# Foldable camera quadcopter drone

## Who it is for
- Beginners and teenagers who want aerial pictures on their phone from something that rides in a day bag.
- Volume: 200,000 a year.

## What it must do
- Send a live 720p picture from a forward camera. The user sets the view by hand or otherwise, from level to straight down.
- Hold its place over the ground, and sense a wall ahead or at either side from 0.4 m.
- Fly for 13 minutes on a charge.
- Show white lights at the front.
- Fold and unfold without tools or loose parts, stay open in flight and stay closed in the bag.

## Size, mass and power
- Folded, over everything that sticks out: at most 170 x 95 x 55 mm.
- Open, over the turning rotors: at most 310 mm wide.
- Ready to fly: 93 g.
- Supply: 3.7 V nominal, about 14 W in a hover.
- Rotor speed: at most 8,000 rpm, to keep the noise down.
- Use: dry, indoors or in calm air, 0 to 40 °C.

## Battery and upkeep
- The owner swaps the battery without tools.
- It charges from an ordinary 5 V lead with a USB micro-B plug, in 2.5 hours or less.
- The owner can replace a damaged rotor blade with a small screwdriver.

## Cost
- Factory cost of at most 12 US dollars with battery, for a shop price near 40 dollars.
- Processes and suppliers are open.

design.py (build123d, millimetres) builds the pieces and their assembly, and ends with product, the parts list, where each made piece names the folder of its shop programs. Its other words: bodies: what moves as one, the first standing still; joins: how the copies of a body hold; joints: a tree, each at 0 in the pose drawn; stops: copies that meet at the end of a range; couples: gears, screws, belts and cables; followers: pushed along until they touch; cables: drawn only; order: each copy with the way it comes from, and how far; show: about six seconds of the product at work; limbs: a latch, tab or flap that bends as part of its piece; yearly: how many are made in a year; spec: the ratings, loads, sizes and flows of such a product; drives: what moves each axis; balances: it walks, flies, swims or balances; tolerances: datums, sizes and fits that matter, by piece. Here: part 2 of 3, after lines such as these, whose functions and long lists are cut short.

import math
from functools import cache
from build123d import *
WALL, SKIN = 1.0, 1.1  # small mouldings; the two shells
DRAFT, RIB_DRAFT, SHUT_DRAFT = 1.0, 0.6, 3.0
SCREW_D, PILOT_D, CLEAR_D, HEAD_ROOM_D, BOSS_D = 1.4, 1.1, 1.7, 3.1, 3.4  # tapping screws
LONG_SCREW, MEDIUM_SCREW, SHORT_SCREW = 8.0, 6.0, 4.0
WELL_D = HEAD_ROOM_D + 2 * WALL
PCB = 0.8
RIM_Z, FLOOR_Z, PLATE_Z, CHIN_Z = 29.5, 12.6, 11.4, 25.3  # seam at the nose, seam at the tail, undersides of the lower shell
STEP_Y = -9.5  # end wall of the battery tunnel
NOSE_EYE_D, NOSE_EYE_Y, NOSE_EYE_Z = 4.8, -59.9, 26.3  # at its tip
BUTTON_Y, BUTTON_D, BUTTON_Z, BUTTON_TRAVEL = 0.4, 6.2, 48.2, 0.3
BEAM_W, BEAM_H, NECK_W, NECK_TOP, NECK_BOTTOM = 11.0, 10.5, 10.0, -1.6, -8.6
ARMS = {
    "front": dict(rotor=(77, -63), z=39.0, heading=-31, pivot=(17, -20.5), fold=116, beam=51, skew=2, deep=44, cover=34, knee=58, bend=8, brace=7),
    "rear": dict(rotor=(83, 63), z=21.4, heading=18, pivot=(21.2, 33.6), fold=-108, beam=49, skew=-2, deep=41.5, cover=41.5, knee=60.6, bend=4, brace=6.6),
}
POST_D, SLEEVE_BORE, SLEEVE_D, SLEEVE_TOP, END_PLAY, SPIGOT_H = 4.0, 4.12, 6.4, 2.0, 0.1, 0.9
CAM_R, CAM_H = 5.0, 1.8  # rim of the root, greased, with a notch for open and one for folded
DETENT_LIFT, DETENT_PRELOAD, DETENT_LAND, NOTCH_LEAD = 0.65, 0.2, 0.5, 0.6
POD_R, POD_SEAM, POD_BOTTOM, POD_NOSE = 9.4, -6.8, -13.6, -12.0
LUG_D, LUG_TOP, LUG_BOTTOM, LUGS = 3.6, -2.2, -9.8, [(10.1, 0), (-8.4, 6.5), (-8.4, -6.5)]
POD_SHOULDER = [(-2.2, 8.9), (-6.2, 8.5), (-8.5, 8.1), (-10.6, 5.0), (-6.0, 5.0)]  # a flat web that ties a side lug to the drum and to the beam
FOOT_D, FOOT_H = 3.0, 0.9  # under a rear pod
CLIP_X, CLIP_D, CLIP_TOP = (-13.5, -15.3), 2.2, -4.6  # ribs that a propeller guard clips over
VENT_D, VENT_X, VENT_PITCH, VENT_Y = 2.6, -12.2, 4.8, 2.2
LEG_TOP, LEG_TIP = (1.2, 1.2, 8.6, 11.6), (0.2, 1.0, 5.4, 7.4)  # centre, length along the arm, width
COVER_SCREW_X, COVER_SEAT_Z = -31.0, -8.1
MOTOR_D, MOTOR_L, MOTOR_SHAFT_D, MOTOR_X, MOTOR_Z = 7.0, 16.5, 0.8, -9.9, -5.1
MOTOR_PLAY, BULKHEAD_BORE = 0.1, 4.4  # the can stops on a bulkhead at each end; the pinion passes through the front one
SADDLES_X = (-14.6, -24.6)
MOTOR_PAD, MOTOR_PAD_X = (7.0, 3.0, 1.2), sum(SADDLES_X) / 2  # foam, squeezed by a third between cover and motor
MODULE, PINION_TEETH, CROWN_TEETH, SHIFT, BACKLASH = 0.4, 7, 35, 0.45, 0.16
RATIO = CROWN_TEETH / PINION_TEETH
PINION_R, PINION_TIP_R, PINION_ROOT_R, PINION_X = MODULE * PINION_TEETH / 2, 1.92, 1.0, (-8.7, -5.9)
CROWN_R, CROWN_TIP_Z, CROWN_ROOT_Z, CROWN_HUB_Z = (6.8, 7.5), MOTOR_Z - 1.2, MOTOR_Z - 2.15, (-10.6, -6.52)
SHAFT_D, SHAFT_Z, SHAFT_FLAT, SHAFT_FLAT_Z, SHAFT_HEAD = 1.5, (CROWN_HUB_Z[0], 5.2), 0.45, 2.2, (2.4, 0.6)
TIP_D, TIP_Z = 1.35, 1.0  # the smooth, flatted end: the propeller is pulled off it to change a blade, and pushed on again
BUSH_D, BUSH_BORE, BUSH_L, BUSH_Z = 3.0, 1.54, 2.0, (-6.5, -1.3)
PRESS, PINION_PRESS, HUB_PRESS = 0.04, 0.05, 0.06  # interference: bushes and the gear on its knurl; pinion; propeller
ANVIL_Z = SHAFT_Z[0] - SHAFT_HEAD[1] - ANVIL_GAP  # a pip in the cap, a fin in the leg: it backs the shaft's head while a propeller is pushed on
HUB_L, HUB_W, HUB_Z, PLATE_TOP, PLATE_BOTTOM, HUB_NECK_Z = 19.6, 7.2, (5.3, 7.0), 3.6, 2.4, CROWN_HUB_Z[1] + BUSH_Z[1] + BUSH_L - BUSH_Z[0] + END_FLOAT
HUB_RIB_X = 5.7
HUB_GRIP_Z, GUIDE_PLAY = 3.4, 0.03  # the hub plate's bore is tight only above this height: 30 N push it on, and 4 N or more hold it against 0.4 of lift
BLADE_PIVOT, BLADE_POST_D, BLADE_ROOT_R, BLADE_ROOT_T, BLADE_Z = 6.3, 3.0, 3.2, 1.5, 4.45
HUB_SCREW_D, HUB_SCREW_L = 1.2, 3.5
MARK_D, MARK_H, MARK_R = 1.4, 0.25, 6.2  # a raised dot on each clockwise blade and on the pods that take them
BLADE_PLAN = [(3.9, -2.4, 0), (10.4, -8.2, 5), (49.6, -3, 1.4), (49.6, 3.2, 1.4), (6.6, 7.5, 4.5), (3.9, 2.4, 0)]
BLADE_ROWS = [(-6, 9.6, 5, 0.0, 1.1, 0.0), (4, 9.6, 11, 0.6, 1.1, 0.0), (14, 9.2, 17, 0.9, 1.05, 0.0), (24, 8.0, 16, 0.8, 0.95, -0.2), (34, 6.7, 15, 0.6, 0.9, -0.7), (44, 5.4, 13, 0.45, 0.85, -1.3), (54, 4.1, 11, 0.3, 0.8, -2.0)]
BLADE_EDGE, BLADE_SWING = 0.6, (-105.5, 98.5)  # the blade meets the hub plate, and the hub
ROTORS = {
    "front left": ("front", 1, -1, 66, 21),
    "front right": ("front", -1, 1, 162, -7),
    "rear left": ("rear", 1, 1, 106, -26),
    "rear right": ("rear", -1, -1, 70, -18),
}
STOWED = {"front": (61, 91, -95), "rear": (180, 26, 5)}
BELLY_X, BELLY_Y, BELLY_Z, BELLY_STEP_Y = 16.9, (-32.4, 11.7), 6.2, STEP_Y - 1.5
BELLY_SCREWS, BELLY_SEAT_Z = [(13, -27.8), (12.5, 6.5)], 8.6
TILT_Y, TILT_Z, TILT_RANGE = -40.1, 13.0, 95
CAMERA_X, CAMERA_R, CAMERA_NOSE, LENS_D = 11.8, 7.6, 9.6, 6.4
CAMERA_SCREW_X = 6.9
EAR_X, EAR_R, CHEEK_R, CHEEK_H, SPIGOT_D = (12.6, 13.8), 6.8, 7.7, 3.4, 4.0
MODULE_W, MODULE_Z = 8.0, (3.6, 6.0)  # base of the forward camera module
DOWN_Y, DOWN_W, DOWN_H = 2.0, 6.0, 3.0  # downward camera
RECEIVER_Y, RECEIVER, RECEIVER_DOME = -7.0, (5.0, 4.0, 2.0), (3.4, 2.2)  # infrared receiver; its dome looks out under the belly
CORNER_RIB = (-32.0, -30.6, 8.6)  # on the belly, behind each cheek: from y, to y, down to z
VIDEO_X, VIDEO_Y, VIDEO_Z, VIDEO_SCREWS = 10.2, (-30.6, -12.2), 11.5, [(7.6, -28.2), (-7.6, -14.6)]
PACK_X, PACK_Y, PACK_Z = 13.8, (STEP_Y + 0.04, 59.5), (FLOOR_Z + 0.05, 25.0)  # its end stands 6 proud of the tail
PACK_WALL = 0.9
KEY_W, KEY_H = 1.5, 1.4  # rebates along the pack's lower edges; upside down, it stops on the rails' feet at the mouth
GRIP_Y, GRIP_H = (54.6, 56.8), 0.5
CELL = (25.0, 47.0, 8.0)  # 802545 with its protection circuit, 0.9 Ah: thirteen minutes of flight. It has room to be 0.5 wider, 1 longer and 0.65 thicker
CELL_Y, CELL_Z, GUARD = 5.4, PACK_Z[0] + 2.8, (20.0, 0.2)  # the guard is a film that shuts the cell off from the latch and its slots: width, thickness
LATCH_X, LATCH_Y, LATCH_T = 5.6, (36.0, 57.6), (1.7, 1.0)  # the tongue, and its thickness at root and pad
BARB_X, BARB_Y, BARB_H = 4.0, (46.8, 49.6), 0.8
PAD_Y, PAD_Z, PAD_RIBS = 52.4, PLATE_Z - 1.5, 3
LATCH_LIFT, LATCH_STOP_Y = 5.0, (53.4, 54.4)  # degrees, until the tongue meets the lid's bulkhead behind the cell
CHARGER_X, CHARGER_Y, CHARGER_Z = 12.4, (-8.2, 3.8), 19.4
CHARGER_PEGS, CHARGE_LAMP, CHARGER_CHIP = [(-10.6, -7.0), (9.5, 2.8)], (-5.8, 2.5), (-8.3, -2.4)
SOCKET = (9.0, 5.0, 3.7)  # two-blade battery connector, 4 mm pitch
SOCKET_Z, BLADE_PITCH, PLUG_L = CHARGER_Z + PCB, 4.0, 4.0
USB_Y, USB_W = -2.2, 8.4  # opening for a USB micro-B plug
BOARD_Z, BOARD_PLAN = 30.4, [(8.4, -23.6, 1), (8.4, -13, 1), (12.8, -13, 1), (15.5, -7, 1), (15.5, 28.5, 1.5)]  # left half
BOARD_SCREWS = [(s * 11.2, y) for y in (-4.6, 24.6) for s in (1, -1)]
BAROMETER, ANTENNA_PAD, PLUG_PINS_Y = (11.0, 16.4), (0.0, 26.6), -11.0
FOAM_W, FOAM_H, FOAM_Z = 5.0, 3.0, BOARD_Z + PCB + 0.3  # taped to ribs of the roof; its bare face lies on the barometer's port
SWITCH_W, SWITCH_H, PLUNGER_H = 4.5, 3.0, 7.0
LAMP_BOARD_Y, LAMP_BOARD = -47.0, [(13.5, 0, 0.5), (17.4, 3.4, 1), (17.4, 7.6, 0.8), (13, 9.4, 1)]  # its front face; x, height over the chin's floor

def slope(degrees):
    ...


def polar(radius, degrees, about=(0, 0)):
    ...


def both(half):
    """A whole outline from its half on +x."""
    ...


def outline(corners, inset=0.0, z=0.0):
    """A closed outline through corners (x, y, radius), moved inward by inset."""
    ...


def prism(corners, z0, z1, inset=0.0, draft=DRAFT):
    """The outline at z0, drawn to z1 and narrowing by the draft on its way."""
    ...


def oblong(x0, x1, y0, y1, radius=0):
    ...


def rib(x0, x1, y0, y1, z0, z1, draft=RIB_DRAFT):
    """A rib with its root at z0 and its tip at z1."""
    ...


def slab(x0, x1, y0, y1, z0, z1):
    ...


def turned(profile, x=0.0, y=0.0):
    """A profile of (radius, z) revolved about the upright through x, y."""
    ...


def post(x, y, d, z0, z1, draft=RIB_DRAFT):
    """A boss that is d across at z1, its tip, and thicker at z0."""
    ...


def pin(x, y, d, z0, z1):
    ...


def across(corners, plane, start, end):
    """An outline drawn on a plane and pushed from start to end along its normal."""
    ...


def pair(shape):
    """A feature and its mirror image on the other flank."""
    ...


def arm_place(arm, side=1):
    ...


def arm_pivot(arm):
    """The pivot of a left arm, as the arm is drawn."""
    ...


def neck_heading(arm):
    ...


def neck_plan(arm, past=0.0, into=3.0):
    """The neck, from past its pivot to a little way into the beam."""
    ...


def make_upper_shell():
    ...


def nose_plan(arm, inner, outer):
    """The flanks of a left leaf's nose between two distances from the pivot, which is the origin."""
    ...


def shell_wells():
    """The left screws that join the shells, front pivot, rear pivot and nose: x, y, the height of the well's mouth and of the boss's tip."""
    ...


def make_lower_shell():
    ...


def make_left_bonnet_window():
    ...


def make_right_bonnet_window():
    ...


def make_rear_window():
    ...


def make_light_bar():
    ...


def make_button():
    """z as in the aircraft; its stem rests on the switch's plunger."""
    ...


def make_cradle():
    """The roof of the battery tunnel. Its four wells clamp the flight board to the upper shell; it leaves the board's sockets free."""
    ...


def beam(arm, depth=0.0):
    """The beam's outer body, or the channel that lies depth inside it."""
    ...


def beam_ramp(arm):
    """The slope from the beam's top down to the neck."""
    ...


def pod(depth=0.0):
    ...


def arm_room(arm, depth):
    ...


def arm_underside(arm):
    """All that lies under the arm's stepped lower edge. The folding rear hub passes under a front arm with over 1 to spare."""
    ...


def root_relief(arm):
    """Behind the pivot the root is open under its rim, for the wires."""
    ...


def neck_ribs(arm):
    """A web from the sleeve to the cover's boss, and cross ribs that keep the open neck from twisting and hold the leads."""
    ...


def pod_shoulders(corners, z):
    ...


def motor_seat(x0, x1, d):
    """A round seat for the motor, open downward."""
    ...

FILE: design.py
@cache
def left_arm(arm):
    a, pivot = ARMS[arm], arm_pivot(arm)
    with BuildPart() as root:
        with BuildSketch(Plane.XY.offset(NECK_TOP)):
            with Locations(pivot):
                Circle(CAM_R)
            with Locations(polar(4, neck_heading(arm), pivot)):
                Rectangle(7.8, 12, rotation=neck_heading(arm), mode=Mode.SUBTRACT)
            lead = math.copysign(NOTCH_LEAD, a["fold"])
            for turn in (-lead, a["fold"] + lead):
                notch = Face(outline(nose_plan(arm, CAM_R - DETENT_LIFT - 0.15, CAM_R + 0.5)))
                add(Pos(*pivot) * Rot(0, 0, -a["heading"] - turn) * Pos(-DETENT_PRELOAD, 0) * notch, mode=Mode.SUBTRACT)
        extrude(amount=-CAM_H)
    with BuildPart() as ribs:
        # bulkheads at both ends of the motor and two saddles
        back = MOTOR_X - MOTOR_L - MOTOR_PLAY
        for x, d, tip in ((MOTOR_X + 0.52, BULKHEAD_BORE, POD_SEAM), (back - 0.52, BULKHEAD_BORE, POD_SEAM), *((x, MOTOR_D, MOTOR_Z) for x in SADDLES_X)):
            add(rib(x - 0.52, x + 0.52, -BEAM_W / 2 + 0.6, BEAM_W / 2 - 0.6, -0.5, tip).cut(*motor_seat(x - 1, x + 1, d)))
        add(post(COVER_SCREW_X, 0, BOSS_D, -0.5, COVER_SEAT_Z))
        add(post(0, 0, BUSH_D + 2.1, 0.6, BUSH_Z[0] + 0.1))
        # a rib that keeps the pinion on its shaft
        add(rib(PINION_X[1] + 0.35, -2, -0.6, 0.6, 0.3, MOTOR_Z - 0.6))
    with BuildPart() as body:
        add(beam(arm))
        chamfer(body.edges().group_by(Axis.Z)[-1], 0.4)
        add([pod(), prism(neck_plan(arm, 0.2), NECK_BOTTOM, NECK_TOP), beam_ramp(arm)])
        add([post(x, y, LUG_D - 0.15, POD_SEAM, LUG_TOP, DRAFT) for x, y in LUGS])
        add(pod_shoulders(POD_SHOULDER, LUG_TOP - 0.2))
        add([post(x, s * (BEAM_W / 2 - 0.1), CLIP_D - 0.2, -BEAM_H, CLIP_TOP, DRAFT) & slab(-20, 0, s * 4.9, s * 9, -12, 0) for x in CLIP_X for s in (1, -1)])
        add([arm_room(arm, WALL), arm_underside(arm), root_relief(arm)], mode=Mode.SUBTRACT)
        add([root.part, ribs.part, neck_ribs(arm), post(*pivot, SLEEVE_D, NECK_TOP - 0.5, NECK_BOTTOM)])
        add(post(*pivot, SLEEVE_D, NECK_TOP - 0.2, SLEEVE_TOP))
        mouth = SLEEVE_BORE / 2 + (SLEEVE_TOP - 0.3 - NECK_BOTTOM) * slope(RIB_DRAFT)
        add(turned([(0, NECK_BOTTOM), (SLEEVE_BORE / 2, NECK_BOTTOM), (mouth, SLEEVE_TOP - 0.3), (mouth + 0.2, SLEEVE_TOP), (0, SLEEVE_TOP)], *pivot), mode=Mode.SUBTRACT)
        with Locations((VENT_X - VENT_PITCH, 0, 0)), GridLocations(VENT_PITCH, 2 * VENT_Y, 3, 2):
            Cylinder(VENT_D / 2, 2 * WALL + 0.2, mode=Mode.SUBTRACT)
        # seats of the two bushes, with lead-ins, and the pilot holes
        r, (low, high) = (BUSH_D - PRESS) / 2, BUSH_Z
        add(turned([(0, low), (r + 0.3, low), (r, low + 0.4), (r, low + BUSH_L), (1.1, low + BUSH_L), (1.05, high), (r, high), (r, high + BUSH_L - 0.1), (2.7, high + BUSH_L - 0.1), (2.9, 1.2), (0, 1.2)]), mode=Mode.SUBTRACT)
        add([pin(x, y, PILOT_D, POD_SEAM, LUG_TOP - 0.7) for x, y in LUGS], mode=Mode.SUBTRACT)
        add(post(COVER_SCREW_X, 0, PILOT_D - 0.08, COVER_SEAT_Z, -WALL - 0.1), mode=Mode.SUBTRACT)
    return body.part


def other_hand(shape):
    with BuildPart() as mirrored:
        add(shape.mirror(Plane.XZ))
    return mirrored.part


def dotted(shape, x, y, z):
    """The piece with the dot that marks what turns clockwise, on its face at the height z."""
    with BuildPart() as marked:
        add([shape, post(x, y, MARK_D, z - 0.4, z + MARK_H, 10)])
    return marked.part


def clockwise_arm(arm):
    return dotted(left_arm(arm), -MARK_R, 0, 0.7)


def make_front_left_arm():
    return clockwise_arm("front")


def make_front_right_arm():
    return other_hand(left_arm("front"))


def make_rear_left_arm():
    return left_arm("rear")


def make_rear_right_arm():
    return other_hand(clockwise_arm("rear"))


def arm_cover(arm):
    """Closes the channel from below and carries the pad that presses the motor into the arm's saddles."""
    half, top = BEAM_W / 2 - WALL - 0.1, SKIN - BEAM_H
    with BuildPart() as cover:
        add(prism(oblong(-ARMS[arm]["cover"], POD_NOSE - 0.1, -half, half, 0.6), -BEAM_H, top))
        for x in SADDLES_X:
            add(rib(x - 0.62, x + 0.62, -3, 3, top, MOTOR_Z - 2.2) - Plane.YZ.location * pin(0, MOTOR_Z, MOTOR_D + 0.3, x - 1, x + 1))
        add(post(COVER_SCREW_X, 0, WELL_D + 0.1, top, COVER_SEAT_Z))
        add([post(COVER_SCREW_X, 0, HEAD_ROOM_D, -BEAM_H, COVER_SEAT_Z - WALL), pin(COVER_SCREW_X, 0, CLEAR_D, -BEAM_H, 0)], mode=Mode.SUBTRACT)
        # outlets for the air that the propeller drives through the vents and over the motor
        with BuildSketch(Plane.XY.offset(-BEAM_H)):
            with Locations((MOTOR_PAD_X, 0)), GridLocations(0, 5, 1, 2):
                SlotOverall(7.4, 1.3)
        extrude(amount=SKIN, mode=Mode.SUBTRACT)
    return cover.part


def make_front_arm_cover():
    return arm_cover("front")


def make_rear_arm_cover():
    return arm_cover("rear")


def leg(depth):
    ends = []
    for (x, y, long, wide), z in ((LEG_TOP, POD_BOTTOM + 0.5 + 2 * depth), (LEG_TIP, depth - ARMS["front"]["z"])):
        ends.append(outline(oblong(x - long / 2, x + long / 2, y - wide / 2, y + wide / 2, 0.42 * long), depth, z))
    return Solid.make_loft(ends, ruled=True)


def cap_room(depth, with_leg):
    r, floor = POD_R - depth, POD_BOTTOM + depth
    with BuildPart() as room:
        add(turned([(0, floor), (r - 1.1 + 0.6 * depth, floor), (r - 0.15, floor + 1 - 0.6 * depth), (r, POD_SEAM + depth), (0, POD_SEAM + depth)]))
        add(prism(oblong(POD_NOSE - 2.2 - 4 * depth, -5, -BEAM_W / 2, BEAM_W / 2), POD_SEAM + depth, -BEAM_H - WALL - 0.05 + depth, depth))
        if with_leg:
            add(leg(depth))
    return room.part


def cap_relief():
    """The cap's nose ends in a lip under the arm cover."""
    return across([(POD_NOSE + 0.5, 0), (POD_NOSE - 0.2, -BEAM_H - 0.05), (-40, -BEAM_H - 0.05), (-40, 0)], Plane.XZ, -40, 40)


def pod_cap(with_leg):
    with BuildPart() as cap:
        add(cap_room(0, with_leg))
        if with_leg:
            fillet(cap.edges().group_by(Axis.Z)[0], 0.8)
        add([post(x, y, LUG_D - 0.1, POD_SEAM, LUG_BOTTOM, DRAFT) for x, y in LUGS])
        add([*pod_shoulders(POD_SHOULDER, LUG_BOTTOM + 0.2), *pod_shoulders([*POD_SHOULDER[:2], (-6.0, 6.2)], POD_BOTTOM + 1)])
        add([cap_room(SKIN, with_leg), cap_relief()], mode=Mode.SUBTRACT)
        # the anvil under the rotor shaft
        if with_leg:
            add(prism(oblong(-4, 0.5, -0.3, 0.6), ANVIL_Z, 0.5 - ARMS["front"]["z"], draft=-0.5) & (leg(SKIN / 2) + slab(-2.9, 2, -2, 2, POD_BOTTOM + 0.5, 0)))
        else:
            add([post(0, 0, 1.8, POD_BOTTOM + 0.5, ANVIL_Z, 10), post(0, 0, FOOT_D, POD_BOTTOM + 0.2, POD_BOTTOM - FOOT_H, 30)])
        add([post(x, y, CLEAR_D - 0.1, LUG_BOTTOM, POD_SEAM) for x, y in LUGS], mode=Mode.SUBTRACT)
        # the screws' heads and the driver pass the cup's wall
        add([post(x, y, HEAD_ROOM_D - 0.2, POD_BOTTOM - 1, LUG_BOTTOM) for x, y in LUGS], mode=Mode.SUBTRACT)
    return cap.part


@cache
def make_left_leg():
    return pod_cap(True)


def make_right_leg():
    return other_hand(make_left_leg())


def make_pod_cap():
    return pod_cap(False)


# ================================================================ rotor drive
def make_motor():
    """716 coreless motor; z along its shaft, from the front face."""
    with BuildPart() as motor:
        Cylinder(MOTOR_D / 2, MOTOR_L, align=(Align.CENTER, Align.CENTER, Align.MAX))
        chamfer(motor.edges().filter_by(GeomType.CIRCLE), 0.3)
        add(pin(0, 0, 2.4, 0, 0.6))
        add(pin(0, 0, MOTOR_SHAFT_D + 0.04, -MOTOR_L + 2, 1), mode=Mode.SUBTRACT)
        add(pin(0, 0, MOTOR_D - 1, -MOTOR_L + 3, -1.2), mode=Mode.SUBTRACT)
    return motor.part


def make_motor_pad():
    with BuildPart() as pad:
        Box(*MOTOR_PAD, align=(Align.CENTER, Align.CENTER, Align.MIN))
    return pad.part


def make_motor_rotor():
    with BuildPart() as rotor:
        add([pin(0, 0, MOTOR_SHAFT_D, -MOTOR_L + 2.05, PINION_X[1] - MOTOR_X), pin(0, 0, MOTOR_D - 1.3, -MOTOR_L + 3.2, -1.4)])
    return rotor.part


def involute(angle):
    return math.tan(angle) - angle


def pinion_half_tooth(radius):
    """Half the angle that a pinion's tooth covers at a radius, and the pressure angle there."""
    nominal = math.radians(20)
    pressure = math.acos(min(PINION_R * math.cos(nominal) / radius, 1))
    return (math.pi / 2 + 2 * SHIFT * math.tan(nominal)) / PINION_TEETH + involute(nominal) - involute(pressure), pressure


def make_pinion():
    base = PINION_R * math.cos(math.radians(20))
    radii, edges, pitch = (base, (base + PINION_TIP_R) / 2, PINION_TIP_R), [], 360 / PINION_TEETH
    halves = [math.degrees(pinion_half_tooth(r)[0]) for r in radii]
    for k in range(PINION_TEETH):
        up, down = ([polar(r, k * pitch + way * half) for r, half in zip(radii, halves)][::-way] for way in (-1, 1))
        feet = [polar(PINION_ROOT_R, k * pitch + turn) for turn in (-halves[0], halves[0], pitch - halves[0])]
        edges += [Edge.make_line(feet[0], up[0]), Edge.make_three_point_arc(*up), Edge.make_line(up[-1], down[0]), Edge.make_three_point_arc(*down), Edge.make_line(down[-1], feet[1]), Edge.make_line(feet[1], feet[2])]
    with BuildPart() as pinion:
        extrude(Face(Wire(edges)), PINION_X[1] - PINION_X[0], dir=(0, 0, 1))
        r = (MOTOR_SHAFT_D - PINION_PRESS) / 2
        add(turned([(0, 0), (r + 0.15, 0), (r, 0.3), (r, 4), (0, 4)]), mode=Mode.SUBTRACT)
    return pinion.part


def crown_tooth_section(radius):
    """The crown gear's tooth at a radius: the rack that rolls with the pinion there."""
    rolling = radius / RATIO
    half, pressure = pinion_half_tooth(rolling)
    thick = (2 * math.pi / PINION_TEETH - 2 * half) * rolling - BACKLASH
    top, root = (thick / 2 + (MOTOR_Z - z - rolling) * math.tan(pressure) for z in (CROWN_TIP_Z, CROWN_ROOT_Z))
    return Wire.make_polygon([(radius, -root, CROWN_ROOT_Z), (radius, root, CROWN_ROOT_Z), (radius, top, CROWN_TIP_Z), (radius, -top, CROWN_TIP_Z)])


def make_crown_gear():
    bore, (low, high), rim = (SHAFT_D - PRESS) / 2, CROWN_HUB_Z, CROWN_R[1] + 0.05
    with BuildPart() as gear:
        add(turned([(bore + 0.2, high), (bore, high - 0.3), (bore, low), (1.85, low), (1.9, CROWN_ROOT_Z - 1.3), (rim, CROWN_ROOT_Z - 1.3), (rim, CROWN_ROOT_Z),
                    (CROWN_R[0] - 0.3, CROWN_ROOT_Z), (CROWN_R[0] - 0.5, CROWN_ROOT_Z - 0.4), (1.7, CROWN_ROOT_Z - 0.4), (1.65, high)]))
        with PolarLocations(0, CROWN_TEETH):
            add(Solid.make_loft([crown_tooth_section(r) for r in CROWN_R], ruled=True))
    return gear.part


def shaft_profile():
    r, tip, (low, high), (head_d, head_h) = SHAFT_D / 2, TIP_D / 2, SHAFT_Z, SHAFT_HEAD
    return [(0, low - head_h), (head_d / 2 - 0.2, low - head_h), (head_d / 2, low - head_h + 0.2), (head_d / 2, low), (r, low), (r, TIP_Z - 0.2), (tip, TIP_Z), (tip, high - 0.3), (tip - 0.15, high), (0, high)]


def make_rotor_shaft():
    """Knurled under the gear; the flat drives the propeller."""
    with BuildPart() as shaft:
        add(turned(shaft_profile()))
        add(slab(SHAFT_FLAT, 2, -2, 2, SHAFT_FLAT_Z, SHAFT_Z[1]), mode=Mode.SUBTRACT)
    return shaft.part


def make_bush():
    with BuildPart() as bush:
        with BuildSketch():
            Circle(BUSH_D / 2)
            Circle(BUSH_BORE / 2, mode=Mode.SUBTRACT)
        extrude(amount=BUSH_L)
    return bush.part


# ================================================================ propellers
def make_hub():
    with BuildPart() as hub:
        with BuildSketch(Plane.XY.offset(HUB_Z[0])):
            RectangleRounded(HUB_L, HUB_W, 3)
            Circle(1.4, mode=Mode.SUBTRACT)
        extrude(amount=HUB_Z[1] - HUB_Z[0])
        with BuildSketch(Plane.XY.offset(HUB_Z[1])):
            RectangleRounded(HUB_L - 1.8, HUB_W - 1.8, 2.1)
            Rectangle(HUB_L, 0.9, mode=Mode.SUBTRACT)
            Circle(2.3, mode=Mode.SUBTRACT)
            with Locations((0, 0), (HUB_RIB_X, 0), (-HUB_RIB_X, 0)):
                Rectangle(0.9, HUB_W, mode=Mode.SUBTRACT)
        extrude(amount=-0.6, mode=Mode.SUBTRACT)
        add(pair(post(BLADE_PIVOT, 0, BLADE_POST_D, HUB_Z[0], PLATE_TOP - 0.3)))
        pilot, tip = 0.4 * HUB_SCREW_D, PLATE_BOTTOM + HUB_SCREW_L
        add(pair(turned([(0, 0), (pilot, 0), (pilot, tip - 0.3), (0.15, tip + 0.4), (0, tip + 0.4)], BLADE_PIVOT)), mode=Mode.SUBTRACT)
    return hub.part


def make_hub_plate():
    bore, guide = (TIP_D - HUB_PRESS) / 2, (TIP_D + GUIDE_PLAY) / 2
    with BuildPart() as plate:
        with BuildSketch(Plane.XY.offset(PLATE_BOTTOM)):
            RectangleRounded(HUB_L - 1, HUB_W - 0.8, 2.9)
        extrude(amount=PLATE_TOP - PLATE_BOTTOM)
        add([post(0, 0, 4.2, PLATE_BOTTOM, HUB_NECK_Z), post(0, 0, 4.2, PLATE_TOP, HUB_Z[0] - 0.1)])
        shaft = turned([(0, HUB_NECK_Z), (guide + 0.25, HUB_NECK_Z), (guide, HUB_NECK_Z + 0.4), (guide, HUB_GRIP_Z - 0.2), (bore, HUB_GRIP_Z), (bore, HUB_Z[0]), (0, HUB_Z[0])])
        add(shaft - slab(SHAFT_FLAT, 2, -2, 2, SHAFT_FLAT_Z, 8), mode=Mode.SUBTRACT)
        add([*pair(pin(BLADE_PIVOT, 0, BLADE_POST_D + 0.15, PLATE_TOP - 0.3, PLATE_TOP)), *pair(pin(BLADE_PIVOT, 0, HUB_SCREW_D + 0.2, 0, PLATE_TOP))], mode=Mode.SUBTRACT)
    return plate.part


def blade_line(row, lift=0.0, edge=0.0):
    """Trailing edge, middle and leading edge of a row's camber line, raised by lift in the middle and by edge at the edges."""
    x, half, pitch, camber, _, z = row
    return [Vector(x, -half, z - half * slope(pitch) - camber + edge), Vector(x, 0, z + lift), Vector(x, half, z + half * slope(pitch) - camber + edge)]


@cache
def make_anticlockwise_blade():
    sections = []
    for row in BLADE_ROWS:
        upper, lower = (blade_line(row, way * row[4] / 2, way * BLADE_EDGE / 2) for way in (1, -1))
        arcs = [Edge.make_bezier(a, b * 2 - (a + c) / 2, c) for a, b, c in (upper, lower[::-1])]
        sections.append(Wire([arcs[0], Edge.make_line(upper[2], lower[2]), arcs[1], Edge.make_line(lower[0], upper[0])]))
    with BuildPart() as blade:
        add(Solid.make_loft(sections) & prism(BLADE_PLAN, -8, 8, draft=0))
        with BuildSketch():
            Circle(BLADE_ROOT_R)
            add(Face(outline([(0, -BLADE_ROOT_R, 0), (9.6, -2.6, 1.6), (8, BLADE_ROOT_R, 2.6), (0, BLADE_ROOT_R, 0)])))
            Circle(BLADE_POST_D / 2 + 0.12, mode=Mode.SUBTRACT)
        extrude(amount=BLADE_ROOT_T / 2, both=True)
    return blade.part


def dotted_blade():
    return dotted(make_anticlockwise_blade(), MARK_R, 0, BLADE_ROOT_T / 2)


def make_clockwise_blade():
    return other_hand(dotted_blade())

# ================================================================ belly and cameras
def belly_body(depth):
    return prism(oblong(-BELLY_X, BELLY_X, *BELLY_Y, 2.2), CHIN_Z + depth, BELLY_Z + depth * SKIN / WALL, depth - depth * slope(DRAFT))


def belly_step():
    """Behind this step the belly lies under the tunnel's floor."""
    return across([(BELLY_STEP_Y, PLATE_Z), (40, PLATE_Z), (40, 30), (BELLY_STEP_Y - (30 - PLATE_Z) * slope(SHUT_DRAFT), 30)], Plane.YZ, -40, 40)


def ear_hole():
    return Plane.YZ.location * pin(TILT_Y, TILT_Z, SPIGOT_D + 0.2, EAR_X[0] - 0.5, 40)


def ribbon_notch():
    return rib(-4, 4, BELLY_Y[0] - 2, BELLY_Y[0] + 3, CHIN_Z + 1, TILT_Z + 2.5, SHUT_DRAFT)


def make_belly():
    with BuildPart() as belly:
        add(belly_body(0))
        fillet(belly.edges().group_by(Axis.Z)[0], 1.0)
        ear = [(BELLY_Y[0] + 0.8, TILT_Z - EAR_R, 0), (BELLY_Y[0] + 0.8, CHIN_Z, 0), (TILT_Y - EAR_R - 0.3, CHIN_Z, 0), (TILT_Y - EAR_R, TILT_Z - EAR_R, EAR_R - 0.3)]
        add(pair(across(ear, Plane.YZ, 10, 16) & rib(EAR_X[0] - 0.1, EAR_X[1] + 0.05, -55, -25, CHIN_Z, 0, 0.5)))
        add(pair(prism(oblong(BELLY_X - 2.2, BELLY_X + 0.06, *CORNER_RIB[:2], 0.3), CHIN_Z, CORNER_RIB[2], draft=0.5)))
        add([belly_body(WALL), belly_step(), *pair(ear_hole()), ribbon_notch()], mode=Mode.SUBTRACT)
        # fins that locate it on the flanks
        add(pair(slab(BELLY_X - 0.8, 20.1, 1, 7.8, PLATE_Z - WALL, PLATE_Z)))
        add(pair(across([(1, PLATE_Z), (7.8, PLATE_Z), (7.6, 17), (1.1, 14.4)], Plane.YZ, 18, 22) & rib(19, 20.1, 0, 9, PLATE_Z, 18)))
        # cups for its screws, bosses of the video module, pockets of the downward camera and the infrared receiver, and vents
        floor = BELLY_Z + SKIN
        for x, y in BELLY_SCREWS:
            add(pair(post(x, y, WELL_D + 0.1, floor - 0.1, BELLY_SEAT_Z)))
            add([*pair(post(x, y, HEAD_ROOM_D, BELLY_Z, BELLY_SEAT_Z - WALL)), *pair(pin(x, y, CLEAR_D, BELLY_Z, BELLY_SEAT_Z))], mode=Mode.SUBTRACT)
        for x, y in VIDEO_SCREWS:
            add(post(x, y, BOSS_D, floor, VIDEO_Z))
            add(pin(x, y, PILOT_D, floor + 0.3, VIDEO_Z), mode=Mode.SUBTRACT)
        with Locations((0, DOWN_Y, floor)):
            Box(DOWN_W + 2.8, DOWN_W + 2.8, 1.4, align=(Align.CENTER, Align.CENTER, Align.MIN))
            Box(DOWN_W + 0.2, DOWN_W + 0.2, 1.4, align=(Align.CENTER, Align.CENTER, Align.MIN), mode=Mode.SUBTRACT)
            Cylinder(2.2, 2 * SKIN, mode=Mode.SUBTRACT)
        with Locations((0, RECEIVER_Y, floor)):
            Box(RECEIVER[0] + 2.2, RECEIVER[1] + 2.2, 1.4, align=(Align.CENTER, Align.CENTER, Align.MIN))
            Box(RECEIVER[0] + 0.2, RECEIVER[1] + 0.2, 1.4, align=(Align.CENTER, Align.CENTER, Align.MIN), mode=Mode.SUBTRACT)
            Cylinder(RECEIVER_DOME[0] / 2 + 0.1, 2 * SKIN, mode=Mode.SUBTRACT)
        with BuildSketch(Plane.XY.offset(BELLY_Z)):
            with Locations((0, -21.4)), GridLocations(3, 0, 7, 1):
                SlotOverall(8, 1.3, rotation=90)
            with Locations((9, -7.6), (-9, -7.6)), GridLocations(3, 0, 3, 1):
                SlotOverall(8, 1.3, rotation=90)
        extrude(amount=SKIN, mode=Mode.SUBTRACT)
    return belly.part


def camera_front_body(depth):
    """The camera is drawn about its tilt axis, with the lens along +z."""
    return prism(oblong(-CAMERA_X, CAMERA_X, -CAMERA_R, CAMERA_R, 2.2), -depth, CAMERA_NOSE - depth, depth)


def camera_back_body(depth):
    drum = Plane.YZ.location * pin(0, 0, 2 * (CAMERA_R - depth), -20, 20)
    return drum & prism(oblong(-CAMERA_X, CAMERA_X, -CAMERA_R - 0.3, CAMERA_R + 0.3, 2.6), depth, -9, depth)


def camera_bore():
    return Plane.YZ.location * pin(0, 0, SPIGOT_D + 0.2, -20, 20) - slab(-10, 10, -5, 5, -5, 5)


def make_camera_front():
    with BuildPart() as front:
        add(camera_front_body(0))
        fillet(front.edges().group_by(Axis.Z)[-1], 1.8)
        add(prism(oblong(-7, 7, -5.2, 5.2, 2), CAMERA_NOSE, CAMERA_NOSE + 0.6, draft=30))
        with BuildPart(mode=Mode.SUBTRACT) as room:
            add(camera_front_body(WALL))
            fillet(room.edges().group_by(Axis.Z)[-1], 0.8)
        add(camera_bore(), mode=Mode.SUBTRACT)
        # ribs that the module is glued to, and screw bosses
        inner = CAMERA_NOSE - WALL
        for s in (1, -1):
            add(pair(rib(2.3, 3.6, s * 2.7, s * (CAMERA_R - 0.9), inner + 0.1, MODULE_Z[1])))
        add(pair(post(CAMERA_SCREW_X, 0, BOSS_D, inner, -0.4)))
        add(pair(post(CAMERA_SCREW_X, 0, PILOT_D - 0.08, -0.4, 4)), mode=Mode.SUBTRACT)
        add(turned([(0, inner), (LENS_D / 2 + 0.1, inner), (LENS_D / 2 + 0.1, CAMERA_NOSE), (LENS_D / 2 + 0.9, CAMERA_NOSE + 0.6), (0, CAMERA_NOSE + 0.6)]), mode=Mode.SUBTRACT)
    return front.part


def ribbon_slot():
    return slab(-3.4, 3.4, 2.4, 3.8, -10, -3)


def make_camera_back():
    with BuildPart() as back:
        add(camera_back_body(0))
        add([camera_back_body(WALL), camera_bore(), ribbon_slot()], mode=Mode.SUBTRACT)
        # screw wells, each with a recess that takes the front's boss
        add(pair(post(CAMERA_SCREW_X, 0, WELL_D, -CAMERA_R + 0.7, 0)))
        add([*pair(post(CAMERA_SCREW_X, 0, HEAD_ROOM_D, -9, -1.4)), *pair(pin(CAMERA_SCREW_X, 0, CLEAR_D, -2, 0)), *pair(pin(CAMERA_SCREW_X, 0, BOSS_D + 0.15, -0.4, 0))], mode=Mode.SUBTRACT)
    return back.part


def make_cheek():
    """z outward from the ear. Its spigot is the camera's pivot."""
    r, h, pivot = CHEEK_R, CHEEK_H, SPIGOT_D / 2
    tip = CAMERA_X - 1.6 - EAR_X[1]
    with BuildPart() as cheek:
        add(turned([(0, h), (r - 3.2, h), (r - 2.8, h - 0.6), (r - 1.8, h - 0.6), (r - 1.5, h - 0.1), (r - 0.6, h - 0.1), (r - 0.05, h - 0.8), (r, 0), (r - WALL, 0), (r - WALL - 0.05, h - 1.6),
                    (pivot + 0.85, h - 1.6), (pivot + 0.8, 0), (pivot, 0), (pivot - 0.02, tip + 0.4), (pivot - 0.3, tip), (pivot - WALL, tip), (pivot - WALL - 0.06, h - 1.3), (0, h - 1.3)]))
    return cheek.part


def make_friction_ring():
    with BuildPart() as ring:
        Torus(SPIGOT_D / 2 + 0.5, 0.5)
    return ring.part


def make_camera_module():
    with BuildPart() as module:
        add(slab(-MODULE_W / 2, MODULE_W / 2, -MODULE_W / 2, MODULE_W / 2, *MODULE_Z))
        add(turned([(0, MODULE_Z[1]), (LENS_D / 2, MODULE_Z[1]), (LENS_D / 2, CAMERA_NOSE), (2.2, CAMERA_NOSE), (1.3, CAMERA_NOSE - 0.5), (0, CAMERA_NOSE - 0.3)]))
    return module.part


def make_down_camera():
    """z = 0 on the belly's floor; it looks along -z."""
    with BuildPart() as module:
        Box(DOWN_W, DOWN_W, DOWN_H, align=(Align.CENTER, Align.CENTER, Align.MIN))
        add(turned([(0, 0), (2.1, 0), (2.1, -0.8), (1.2, -0.8), (0.8, -0.5), (0, -0.6)]))
    return module.part


def make_receiver():
    """z = 0 on the belly's floor; its dome looks along -z and all round."""
    with BuildPart() as receiver:
        Cylinder(RECEIVER_DOME[0] / 2, RECEIVER_DOME[1], align=(Align.CENTER, Align.CENTER, Align.MAX))
        fillet(receiver.edges().group_by(Axis.Z)[0], 1.2)
        Box(*RECEIVER, align=(Align.CENTER, Align.CENTER, Align.MIN))
    return receiver.part


def make_video_module():
    with BuildPart() as module:
        add(prism(oblong(-VIDEO_X, VIDEO_X, *VIDEO_Y, 1), 0, PCB, draft=0))
        add([pin(x, y, CLEAR_D, 0, PCB) for x, y in VIDEO_SCREWS], mode=Mode.SUBTRACT)
        add([slab(-5, 5, -26, -17, PCB, PCB + 1.6), slab(-4, 4, -30.2, -27.2, PCB, PCB + 1.2), slab(-4, 4, -15.6, -12.6, -1.2, 0), slab(-3.5, 3.5, -16, -12.6, PCB, PCB + 2.6)])
    return module.part


# ================================================================ battery and boards
def pack_body(depth):
    top, step = PACK_Z[1] - PACK_WALL, PACK_Z[0] + KEY_H + depth
    whole = prism(oblong(-PACK_X, PACK_X, *PACK_Y, 1.6), top + depth, PACK_Z[0] + depth, depth, RIB_DRAFT)
    return whole.cut(*pair(slab(PACK_X - KEY_W - depth, 20, -20, 70, 0, step)))


def charger_vents(z):
    """Slots in the pack's floor and lid, under and over the charger."""
    return [prism(oblong(CHARGER_CHIP[0] + x - 0.6, CHARGER_CHIP[0] + x + 0.6, CHARGER_CHIP[1] - 2.6, CHARGER_CHIP[1] + 2.6, 0.5), z, z + PACK_WALL, draft=0) for x in (-1.9, 0.3, 2.5)]


def pack_notches():
    top = PACK_Z[1]
    return [rib(-SOCKET[0] / 2 - 0.4, SOCKET[0] / 2 + 0.4, PACK_Y[0] - 2, PACK_Y[0] + 2, top, SOCKET_Z - 0.1, SHUT_DRAFT), rib(PACK_X - 2, PACK_X + 2, USB_Y - USB_W / 2 - 0.3, USB_Y + USB_W / 2 + 0.3, top, SOCKET_Z - 0.3, SHUT_DRAFT)]


def make_battery_tray():
    bottom, rim = PACK_Z[0], PACK_Z[1] - PACK_WALL
    floor, (root, tip), (thick, thin) = bottom + PACK_WALL, LATCH_Y, LATCH_T
    with BuildPart() as tray:
        add(pack_body(0))
        for y in GRIP_Y:
            add(pair(rib(PACK_X - 0.5, PACK_X + GRIP_H, y - 0.6, y + 0.6, rim, bottom + KEY_H + 1)))
        add([pack_body(PACK_WALL), *pack_notches(), *charger_vents(bottom)], mode=Mode.SUBTRACT)
        # the latch: a tapered tongue with a barb, and a ribbed thumb pad that hangs below the shell
        add(slab(-LATCH_X - 1, LATCH_X + 1, root, tip + 1, bottom, floor), mode=Mode.SUBTRACT)
        add(across([(root, bottom), (tip, bottom), (tip, bottom + thin), (PAD_Y, bottom + thin), (root, bottom + thick)], Plane.YZ, -LATCH_X, LATCH_X))
        add(across([(root - 7, floor), (root, floor), (root, bottom + thick), (root - 2, bottom + thick)], Plane.YZ, -7.5, 7.5))
        add(across([(BARB_Y[0], bottom), (BARB_Y[1] - 0.6, bottom - BARB_H), (BARB_Y[1], bottom - BARB_H), (BARB_Y[1], bottom)], Plane.YZ, -BARB_X, BARB_X))
        with Locations((0, (PAD_Y + tip) / 2)), GridLocations(0, (tip - PAD_Y - 1.05) / (PAD_RIBS - 1), 1, PAD_RIBS):
            add(rib(0.1 - LATCH_X, LATCH_X - 0.1, -0.5, 0.5, bottom, PAD_Z))
        # ribs under the cell, a wall ahead of it, and ledges for the board, which keep clear of its charger
        add(pair(rib(7, 8, CELL_Y + 1, CELL_Y + CELL[1] - 1, floor, CELL_Z - GUARD[1])))
        add(rib(-10, 10, CHARGER_Y[1] + 0.2, CHARGER_Y[1] + 1.25, floor, SOCKET_Z))
        for s, y0, y1 in ((1, PACK_Y[0] + 0.6, CHARGER_Y[1] + 0.5), (-1, PACK_Y[0] + 0.6, CHARGER_PEGS[0][1] + 0.7), (-1, CHARGER_Y[1] - 1, CHARGER_Y[1] + 0.5)):
            add(rib(s * 8.8, s * 9.85, y0, y1, floor, CHARGER_Z))
    return tray.part


def make_battery_lid():
    """Welded on by ultrasound; the ridge that melts is left off"""
    top, inner = PACK_Z[1] - PACK_WALL, PACK_X - PACK_WALL - 0.15
    with BuildPart() as lid:
        add(prism(oblong(-PACK_X, PACK_X, *PACK_Y, 1.6), top, PACK_Z[1]))
        chamfer(lid.edges().group_by(Axis.Z)[-1], 0.3)
        add([rib(-10, 10, y - 0.6, y + 0.6, PACK_Z[1], PACK_Z[1] + GRIP_H, 10) for y in GRIP_Y])
        # lips that locate it, ahead of the cell and behind it, and two pegs that hold the board down
        for y0, y1 in ((CELL_Y - 2.8, CELL_Y - 0.4), (LATCH_STOP_Y[0], PACK_Y[1] - 2)):
            add(pair(rib(inner - 1.05, inner, y0, y1, top, top - 0.7)))
        add(rib(-9, 9, PACK_Y[1] - PACK_WALL - 1.2, PACK_Y[1] - PACK_WALL - 0.15, top, top - 0.7))
        add([post(x, y, 1.6, top, SOCKET_Z) for x, y in CHARGER_PEGS])
        # the bulkhead behind the cell, which stops the latch
        stop = PACK_Z[0] + LATCH_T[1] + (LATCH_STOP_Y[1] - LATCH_Y[0]) * slope(LATCH_LIFT)
        add(prism(oblong(-LATCH_X, LATCH_X, *LATCH_STOP_Y), stop, top, draft=-0.5))
        add([pin(*CHARGE_LAMP, 1.6, top, PACK_Z[1]), *charger_vents(top)], mode=Mode.SUBTRACT)
    return lid.part


def make_cell_guard():
    with BuildPart() as guard:
        Box(GUARD[0], CELL[1], GUARD[1], align=(Align.CENTER, Align.CENTER, Align.MIN))
    return guard.part


def make_cell():
    with BuildPart() as cell:
        Box(*CELL, align=(Align.CENTER, Align.MIN, Align.MIN))
        fillet(cell.edges().filter_by(Axis.Y), 2)
    return cell.part


def connector_blades():
    """In the connector's own frame: y = 0 where plug and pack meet, z = 0 on the charging board."""
    return pair(slab(BLADE_PITCH / 2 - 0.25, BLADE_PITCH / 2 + 0.25, -1, 4.2, 0.7, 3))


def make_power_socket():
    with BuildPart() as socket:
        add(slab(-SOCKET[0] / 2, SOCKET[0] / 2, 0.3, 1.3 + SOCKET[1], 0, SOCKET[2]))
        add(connector_blades(), mode=Mode.SUBTRACT)
    return socket.part


def make_power_plug():
    """Its neck is soldered under the flight board; its body drops into the lower shell's pocket, which takes the push and the pull of the pack."""
    half, neck = SOCKET[0] / 2, SOCKET[0] / 2 - 1.1
    with BuildPart() as plug:
        add(slab(-half, half, -PLUG_L, -SKIN - 0.1, -0.5, CHIN_Z - SOCKET_Z))
        chamfer(plug.edges().group_by(Axis.Z)[0], 0.3)
        add([slab(-neck, neck, 0.7 - PLUG_L, 0, -0.2, BOARD_Z - SOCKET_Z), *connector_blades()])
    return plug.part


def board(plan, holes=()):
    with BuildPart() as bare:
        extrude(Face(outline(plan)), PCB, dir=(0, 0, 1))
        for x, y in holes:
            add(pin(x, y, CLEAR_D, 0, PCB), mode=Mode.SUBTRACT)
    return bare.part


def make_flight_board():
    return board(both(BOARD_PLAN), BOARD_SCREWS)


def make_lamp_board():
    return board(both(LAMP_BOARD))


def make_charging_board():
    return board(oblong(-CHARGER_X, CHARGER_X, *CHARGER_Y, 0.8))


def make_switch():
    with BuildPart() as switch:
        Box(SWITCH_W, SWITCH_W, SWITCH_H, align=(Align.CENTER, Align.CENTER, Align.MIN))
        add([pin(0, 0, 2.3, 1, SWITCH_H), pin(0, 0, 3.3, 1, 1.8 + BUTTON_TRAVEL)], mode=Mode.SUBTRACT)
    return switch.part


def make_switch_plunger():
    with BuildPart() as plunger:
        add([pin(0, 0, 2.2, 1 + BUTTON_TRAVEL, PLUNGER_H), pin(0, 0, 3.2, 1 + BUTTON_TRAVEL, 1.8 + BUTTON_TRAVEL)])
    return plunger.part


def make_barometer_foam():
    with BuildPart() as foam:
        Box(FOAM_W, FOAM_W, FOAM_H, align=(Align.CENTER, Align.CENTER, Align.MIN))
    return foam.part


def make_nose_eye():
    """z = 0 at its tip, the leads toward -z."""
    r = NOSE_EYE_D / 2
    with BuildPart() as eye:
        Cylinder(r, 4.6, align=(Align.CENTER, Align.CENTER, Align.MAX))
        fillet(eye.edges().group_by(Axis.Z)[-1], 1.2)
        add(pair(slab(1, 1.5, -0.25, 0.25, -6.2, -4.6)))
    return eye.part


def screw(d, length):
    """Pan-head tapping screw with a cross recess."""
    r, h = 0.965 * d, 0.83 * d
    with BuildPart() as body:
        add(turned([(0, -length), (0.11 * d, -length), (d / 2, -length + 0.8 * d), (d / 2, 0), (r, 0), (r, 0.58 * h), (0.7 * r, h), (0, h)]))
        with Locations((0, 0, h)):
            for turn in (0, 90):
                Box(1.05 * d, 0.25 * d, h, rotation=(0, 0, turn), mode=Mode.SUBTRACT)
    return body.part


# ================================================================ places
UP = Rot(180, 0, 0)  # a screw that is driven from below
ARM_AT = [arm_place(arm, side) for arm, side, *_ in ROTORS.values()]
HUB_AT = [Pos(at.position) * Rot(0, 0, rotor[3]) for at, rotor in zip(ARM_AT, ROTORS.values())]
BLADE_AT = [[at * Rot(0, 0, turn) * Pos(BLADE_PIVOT, 0, BLADE_Z) * Rot(0, 0, rotor[4]) for turn in (0, 180)] for at, rotor in zip(HUB_AT, ROTORS.values())]
MOTOR_AT = [at * Pos(MOTOR_X, 0, MOTOR_Z) * Rot(0, 90, 0) for at in ARM_AT]
CAMERA_AT = Pos(0, TILT_Y, TILT_Z) * Rot(90, 0, 0)
SWITCH_AT = Pos(0, BUTTON_Y, BOARD_Z + PCB)
CONNECTOR_AT = Pos(0, STEP_Y, SOCKET_Z)
SIDES = (1, -1)

if __name__ == "__main__":
    long_screw, medium_screw, short_screw, hub_screw = screw(SCREW_D, LONG_SCREW), screw(SCREW_D, MEDIUM_SCREW), screw(SCREW_D, SHORT_SCREW), screw(HUB_SCREW_D, HUB_SCREW_L)
    motor, motor_rotor, pinion, gear, shaft, bush = make_motor(), make_motor_rotor(), make_pinion(), make_crown_gear(), make_rotor_shaft(), make_bush()
    hub, hub_plate, clockwise, anticlockwise = make_hub(), make_hub_plate(), make_clockwise_blade(), make_anticlockwise_blade()
    front_cover, rear_cover, cap, cheek, ring = make_front_arm_cover(), make_rear_arm_cover(), make_pod_cap(), make_cheek(), make_friction_ring()
    pad, shell_screws = make_motor_pad(), [[Pos(s * x, y, tip - WALL) * UP for s in SIDES] for x, y, _, tip in shell_wells()]
    assembly = Compound(children=[
        Pos() * make_upper_shell(),  # Upper shell-1
        Pos() * make_lower_shell(),  # Lower shell-1
        Pos() * make_left_bonnet_window(),  # Left bonnet window-1
        Pos() * make_right_bonnet_window(),  # Right bonnet window-1
        Pos() * make_rear_window(),  # Rear window-1
        Pos() * make_light_bar(),  # Light bar-1
        Pos(0, BUTTON_Y, 0) * make_button(),  # Power button-1
        Pos() * make_cradle(),  # Battery cradle-1
        Pos() * make_belly(),  # Belly cover-1
        ARM_AT[0] * make_front_left_arm(),  # Front left arm-1
        ARM_AT[1] * make_front_right_arm(),  # Front right arm-1
        ARM_AT[2] * make_rear_left_arm(),  # Rear left arm-1
        ARM_AT[3] * make_rear_right_arm(),  # Rear right arm-1
        *[at * front_cover for at in ARM_AT[:2]],  # Front arm cover
        *[at * rear_cover for at in ARM_AT[2:]],  # Rear arm cover
        ARM_AT[0] * make_left_leg(),  # Left leg-1
        ARM_AT[1] * make_right_leg(),  # Right leg-1
        *[at * cap for at in ARM_AT[2:]],  # Pod cap
        *[at * motor for at in MOTOR_AT],  # Motor
        *[at * Pos(MOTOR_PAD_X, 0, SKIN - BEAM_H) * pad for at in ARM_AT],  # Motor pad
        *[at * motor_rotor for at in MOTOR_AT],  # Motor armature
        *[at * Pos(0, 0, PINION_X[0] - MOTOR_X) * pinion for at in MOTOR_AT],  # Pinion
        *[at * gear for at in ARM_AT],  # Crown gear
        *[at * shaft for at in HUB_AT],  # Rotor shaft
        *[at * Pos(0, 0, z) * bush for at in ARM_AT for z in BUSH_Z],  # Bush
        *[at * hub for at in HUB_AT],  # Propeller hub
        *[at * hub_plate for at in HUB_AT],  # Hub plate
        *[at * clockwise for at in BLADE_AT[0] + BLADE_AT[3]],  # Clockwise blade
        *[at * anticlockwise for at in BLADE_AT[1] + BLADE_AT[2]],  # Anticlockwise blade
        CAMERA_AT * make_camera_front(),  # Camera front-1
        CAMERA_AT * make_camera_back(),  # Camera back-1
        CAMERA_AT * make_camera_module(),  # Camera module-1
        *[Pos(s * EAR_X[1], TILT_Y, TILT_Z) * Rot(0, s * 90, 0) * cheek for s in SIDES],  # Camera cheek
        *[Pos(s * (CAMERA_X + EAR_X[0]) / 2, TILT_Y, TILT_Z) * Rot(0, 90, 0) * ring for s in SIDES],  # Friction ring
        Pos(0, DOWN_Y, BELLY_Z + SKIN) * make_down_camera(),  # Downward camera-1
        Pos(0, RECEIVER_Y, BELLY_Z + SKIN) * make_receiver(),  # Infrared receiver-1
        Pos(0, 0, VIDEO_Z) * make_video_module(),  # Video module-1
        Pos(0, 0, BOARD_Z) * make_flight_board(),  # Flight board-1
        SWITCH_AT * make_switch(),  # Switch-1
        SWITCH_AT * make_switch_plunger(),  # Switch plunger-1
        Pos(*BAROMETER, FOAM_Z) * make_barometer_foam(),  # Barometer foam-1
        Pos(0, LAMP_BOARD_Y + PCB, CHIN_Z + SKIN) * Rot(90, 0, 0) * make_lamp_board(),  # Lamp board-1
        Pos(0, NOSE_EYE_Y, NOSE_EYE_Z) * Rot(90, 0, 0) * make_nose_eye(),  # Infrared eye-1
        CONNECTOR_AT * make_power_plug(),  # Power plug-1
        CONNECTOR_AT * make_power_socket(),  # Power socket-1
        Pos() * make_battery_tray(),  # Battery tray-1
        Pos() * make_battery_lid(),  # Battery lid-1
        Pos(0, CELL_Y + CELL[1] / 2, CELL_Z - GUARD[1]) * make_cell_guard(),  # Cell guard-1
        Pos(0, CELL_Y, CELL_Z) * make_cell(),  # Battery cell-1
        Pos(0, 0, CHARGER_Z) * make_charging_board(),  # Charging board-1
        *[at * Pos(x, y, LUG_BOTTOM) * UP * medium_screw for at in ARM_AT for x, y in LUGS],  # Pod screw
        *[at * Pos(COVER_SCREW_X, 0, COVER_SEAT_Z - WALL) * UP * short_screw for at in ARM_AT],  # Cover screw
        *[at * Pos(s * BLADE_PIVOT, 0, PLATE_BOTTOM) * UP * hub_screw for at in HUB_AT for s in SIDES],  # Hub screw
        *[at * long_screw for at in shell_screws[0] + shell_screws[1]],  # Pivot screw
        *[at * short_screw for at in shell_screws[2]],  # Nose screw
        *[Pos(x, y, BOARD_Z - WALL) * UP * medium_screw for x, y in BOARD_SCREWS],  # Board screw
        *[Pos(s * x, y, BELLY_SEAT_Z - WALL) * UP * short_screw for x, y in BELLY_SCREWS for s in SIDES],  # Belly screw
        *[Pos(x, y, VIDEO_Z + PCB) * short_screw for x, y in VIDEO_SCREWS],  # Video screw
        *[CAMERA_AT * Pos(s * CAMERA_SCREW_X, 0, -1.4) * UP * short_screw for s in SIDES],  # Camera screw
    ])


# ================================================================ product
def copies(piece, *numbers):
    return [f"{piece}-{n}" for n in numbers]


def point(place, x=0.0, y=0.0, z=0.0):
    return [round(v, 3) for v in (place * Pos(x, y, z)).position]


def way(place, x, y, z):
    return [round(a - b, 4) for a, b in zip((place * Pos(x, y, z)).position, place.position)]


def moulded(name, material, finish):
    return {name: {"folder": name.lower().replace(" ", "_"), "material": material, "finish": finish}}


ORANGE, BLACK, SMOKED = "#f7801e plastic", "#19191b plastic", "#4b4943 plastic"
ABOVE, BELOW = [0, 0, 1], [0, 0, -1]
# The motor: winding (ohms), torque constant (N m/A), idle current; the current that it may carry for good, and that the flight board limits it to; the crown gear's efficiency
MOTOR_OHMS, MOTOR_KT, IDLE_A, LASTING_A, LIMIT_A, GEARING = 0.8, 0.00069, 0.1, 0.97, 1.6, 0.9
MOTOR_NAME = f"716 coreless brushed DC motor {MOTOR_D:g} x {MOTOR_L:g} mm, 3.7 V, {LIMIT_A} A under load, 50000 rpm idle, winding {MOTOR_OHMS} ohm"
SWITCH_NAME = "tactile switch 4.5 x 4.5 x 7 mm, 1.6 N, with return spring"
CONNECTOR_NAME = "two-blade battery connector, 4 mm pitch, 8 A"
PIECES = {
    **moulded("Upper shell", "ABS", ORANGE), **moulded("Lower shell", "ABS", ORANGE), **moulded("Light bar", "PC", "white plastic"),
    **{k: v for name in ("Left bonnet window", "Right bonnet window", "Rear window") for k, v in moulded(name, "PC", SMOKED).items()},
    **{k: v for name in ("Power button", "Battery cradle", "Belly cover", "Front left arm", "Front right arm", "Rear left arm", "Rear right arm", "Front arm cover", "Rear arm cover", "Left leg", "Right leg", "Pod cap",
                         "Propeller hub", "Camera front", "Camera back", "Camera cheek", "Battery tray", "Battery lid") for k, v in moulded(name, "ABS", BLACK).items()},
    **moulded("Clockwise blade", "PP", BLACK), **moulded("Anticlockwise blade", "PP", BLACK),
    **moulded("Hub plate", "PA6", BLACK), **moulded("Pinion", "PA6", "#f0a830 plastic"), **moulded("Crown gear", "acetal (POM)", "white plastic"),
    "Rotor shaft": {"folder": "rotor_shaft", "material": "stainless steel 304", "finish": "stainless steel"},
    "Bush": {"bought": "oiled sintered bronze bush 1.5 x 3 x 2", "material": "bronze", "finish": "bronze", "grams": 0.07},
    "Barometer foam": {"folder": "barometer_foam", "material": "foam", "finish": "black foam"},
    "Cell guard": {"folder": "cell_guard", "material": "PET", "finish": "black plastic"},
    "Motor pad": {"folder": "motor_pad", "material": "foam", "finish": "black foam"},
    **{name: {"folder": name.lower().replace(" ", "_"), "material": "FR4", "finish": "green plastic"} for name in ("Flight board", "Lamp board", "Charging board")},
    "Motor": {"bought": MOTOR_NAME, "finish": "steel", "material": "steel", "grams": 2.3},
    "Motor armature": {"bought": MOTOR_NAME, "finish": "steel", "material": "steel", "grams": 0.5},
    "Switch": {"bought": SWITCH_NAME, "finish": "black plastic", "grams": 0.12},
    "Switch plunger": {"bought": SWITCH_NAME, "finish": "black plastic", "grams": 0.03},
    "Power plug": {"bought": CONNECTOR_NAME + ", right-angle board plug", "finish": "black plastic", "grams": 0.6},
    "Power socket": {"bought": CONNECTOR_NAME + ", socket", "finish": "black plastic", "grams": 0.3},
    "Battery cell": {"bought": "802545 lithium polymer battery cell 3.7 V 0.9 Ah 20C with protection circuit and thermistor", "finish": "aluminium", "grams": 17},
    "Camera module": {"bought": "720p camera module 8 x 8 mm with lens and ribbon", "finish": "#101820 plastic", "grams": 0.5},
    "Downward camera": {"bought": "VGA optical flow camera module 6 x 6 mm with lens and ribbon", "finish": "#101820 plastic", "grams": 0.3},
    "Video module": {"bought": "2.4 GHz Wi-Fi video module for two cameras, 3.7 V 0.8 W", "finish": "green plastic", "grams": 1.8},
    "Infrared eye": {"bought": "infrared LED 4.8 mm, 940 nm, 20 degree lens, sleeved in black", "finish": "#20201c plastic", "grams": 0.15},
    "Infrared receiver": {"bought": "38 kHz infrared receiver module 5 x 4 x 4 mm, 2.7 to 5.5 V, shielded, with amplifier and daylight filter", "finish": "#20201c plastic", "grams": 0.1},
    "Friction ring": {"bought": "ORING 4x1"},
    "Pivot screw": {"bought": f"TAPPING {SCREW_D}x{LONG_SCREW:g}"},
    **{name + " screw": {"bought": f"TAPPING {SCREW_D}x{MEDIUM_SCREW:g}"} for name in ("Pod", "Board")},
    **{name + " screw": {"bought": f"TAPPING {SCREW_D}x{SHORT_SCREW:g}"} for name in ("Cover", "Nose", "Belly", "Video", "Camera")},
    "Hub screw": {"bought": f"TAPPING {HUB_SCREW_D}x{HUB_SCREW_L:g}"},
}
CAMERA = ["Camera front-1", "Camera back-1", "Camera module-1", *copies("Camera screw", 1, 2)]
BATTERY = ["Battery tray-1", "Battery lid-1", "Cell guard-1", "Battery cell-1", "Charging board-1", "Power socket-1"]
# The button only lies on the switch's plunger and moves with it as one body
bodies = {"fuselage": ["Upper shell-1", "Lower shell-1"], "camera": CAMERA, "battery": BATTERY, "button": ["Power button-1", "Switch plunger-1"]}
joints = [
    {"name": "camera tilt", "type": "hinge", "on": "fuselage", "moves": "camera", "at": [0, TILT_Y, TILT_Z], "axis": [1, 0, 0], "range": [0, TILT_RANGE], "holds_by": ["Friction ring-1", "Camera front-1"]},
    {"name": "battery slide", "type": "slide", "on": "fuselage", "moves": "battery", "at": [0, PACK_Y[1], sum(PACK_Z) / 2], "axis": [0, 1, 0], "range": [0, 65], "comes_out": True,
     "after": {"battery latch": LATCH_LIFT}, "holds_by": ["Battery tray-1", "Lower shell-1"]},
    {"name": "power button", "type": "slide", "on": "fuselage", "moves": "button", "at": [0, BUTTON_Y, BUTTON_Z], "axis": BELOW, "range": [0, BUTTON_TRAVEL], "holds_by": ["Switch-1", "Switch plunger-1"]},
]
stops = [
    {"joint": "camera tilt", "at": 0, "between": ["Camera front-1", "Lower shell-1"]},
    {"joint": "camera tilt", "at": TILT_RANGE, "between": ["Camera front-1", "Belly cover-1"]},
    {"joint": "battery slide", "at": 0, "between": ["Battery tray-1", "Lower shell-1"]},
    {"joint": "battery latch", "at": LATCH_LIFT, "between": ["battery latch", "Battery lid-1"]},
    {"joint": "power button", "at": 0, "between": ["Switch plunger-1", "Switch-1"]},
    {"joint": "power button", "at": BUTTON_TRAVEL, "between": ["Switch plunger-1", "Switch-1"]},
]
limbs = [{"name": "battery latch", "of": "Battery tray-1", "box": [[-LATCH_X - 0.4, LATCH_Y[0] + 0.05, PAD_Z - 0.2], [LATCH_X + 0.4, LATCH_Y[1] + 0.4, PACK_Z[0] + LATCH_T[0] + 0.2]],
          "at": [0, LATCH_Y[0], PACK_Z[0] + LATCH_T[0] / 2], "axis": [1, 0, 0], "range": [0, LATCH_LIFT]}]
joins = [
    *[[pane + " window-1", "Upper shell-1", "glue"] for pane in ("Left bonnet", "Right bonnet", "Rear")],
    ["Switch-1", "Flight board-1", "solder"], ["Power plug-1", "Flight board-1", "solder"], ["Barometer foam-1", "Upper shell-1", "glue"], ["Lamp board-1", "Lower shell-1", "glue"], ["Infrared eye-1", "Lower shell-1", "glue"],
    ["Downward camera-1", "Belly cover-1", "glue"], ["Infrared receiver-1", "Belly cover-1", "glue"], ["Camera module-1", "Camera front-1", "glue"], *[[cheek, "Belly cover-1", "glue"] for cheek in copies("Camera cheek", 1, 2)],
    ["Power socket-1", "Charging board-1", "solder"], ["Cell guard-1", "Battery tray-1", "glue"], ["Battery cell-1", "Cell guard-1", "glue"], ["Battery lid-1", "Battery tray-1", "weld"],
]
couples, followers, drives, cables, arm_groups = [], [], [], [], []


def stowed(name, tuck=0):
    """The joint values that lay a propeller along its arm."""
    arm, side, turning, heading, lag = ROTORS[name]
    hub, inner, outer = STOWED[arm]
    blades = (inner, outer + tuck * (arm == "rear"))
    return {name + " rotor": turning * (90 - side * (90 - hub) - heading), **{f"{name} blade fold {i + 1}": side * angle - lag for i, angle in enumerate(blades)}}


def folded(name):
    return stowed(name) | {name + " fold": abs(ARMS[ROTORS[name][0]]["fold"])}


def folding(front, rear, tuck):
    pose = {name + " fold": front if arm == "front" else rear for name, (arm, *_) in ROTORS.items()}
    return pose | {joint: value + SPIN * joint.endswith("rotor") for name in ROTORS for joint, value in stowed(name, tuck).items()}
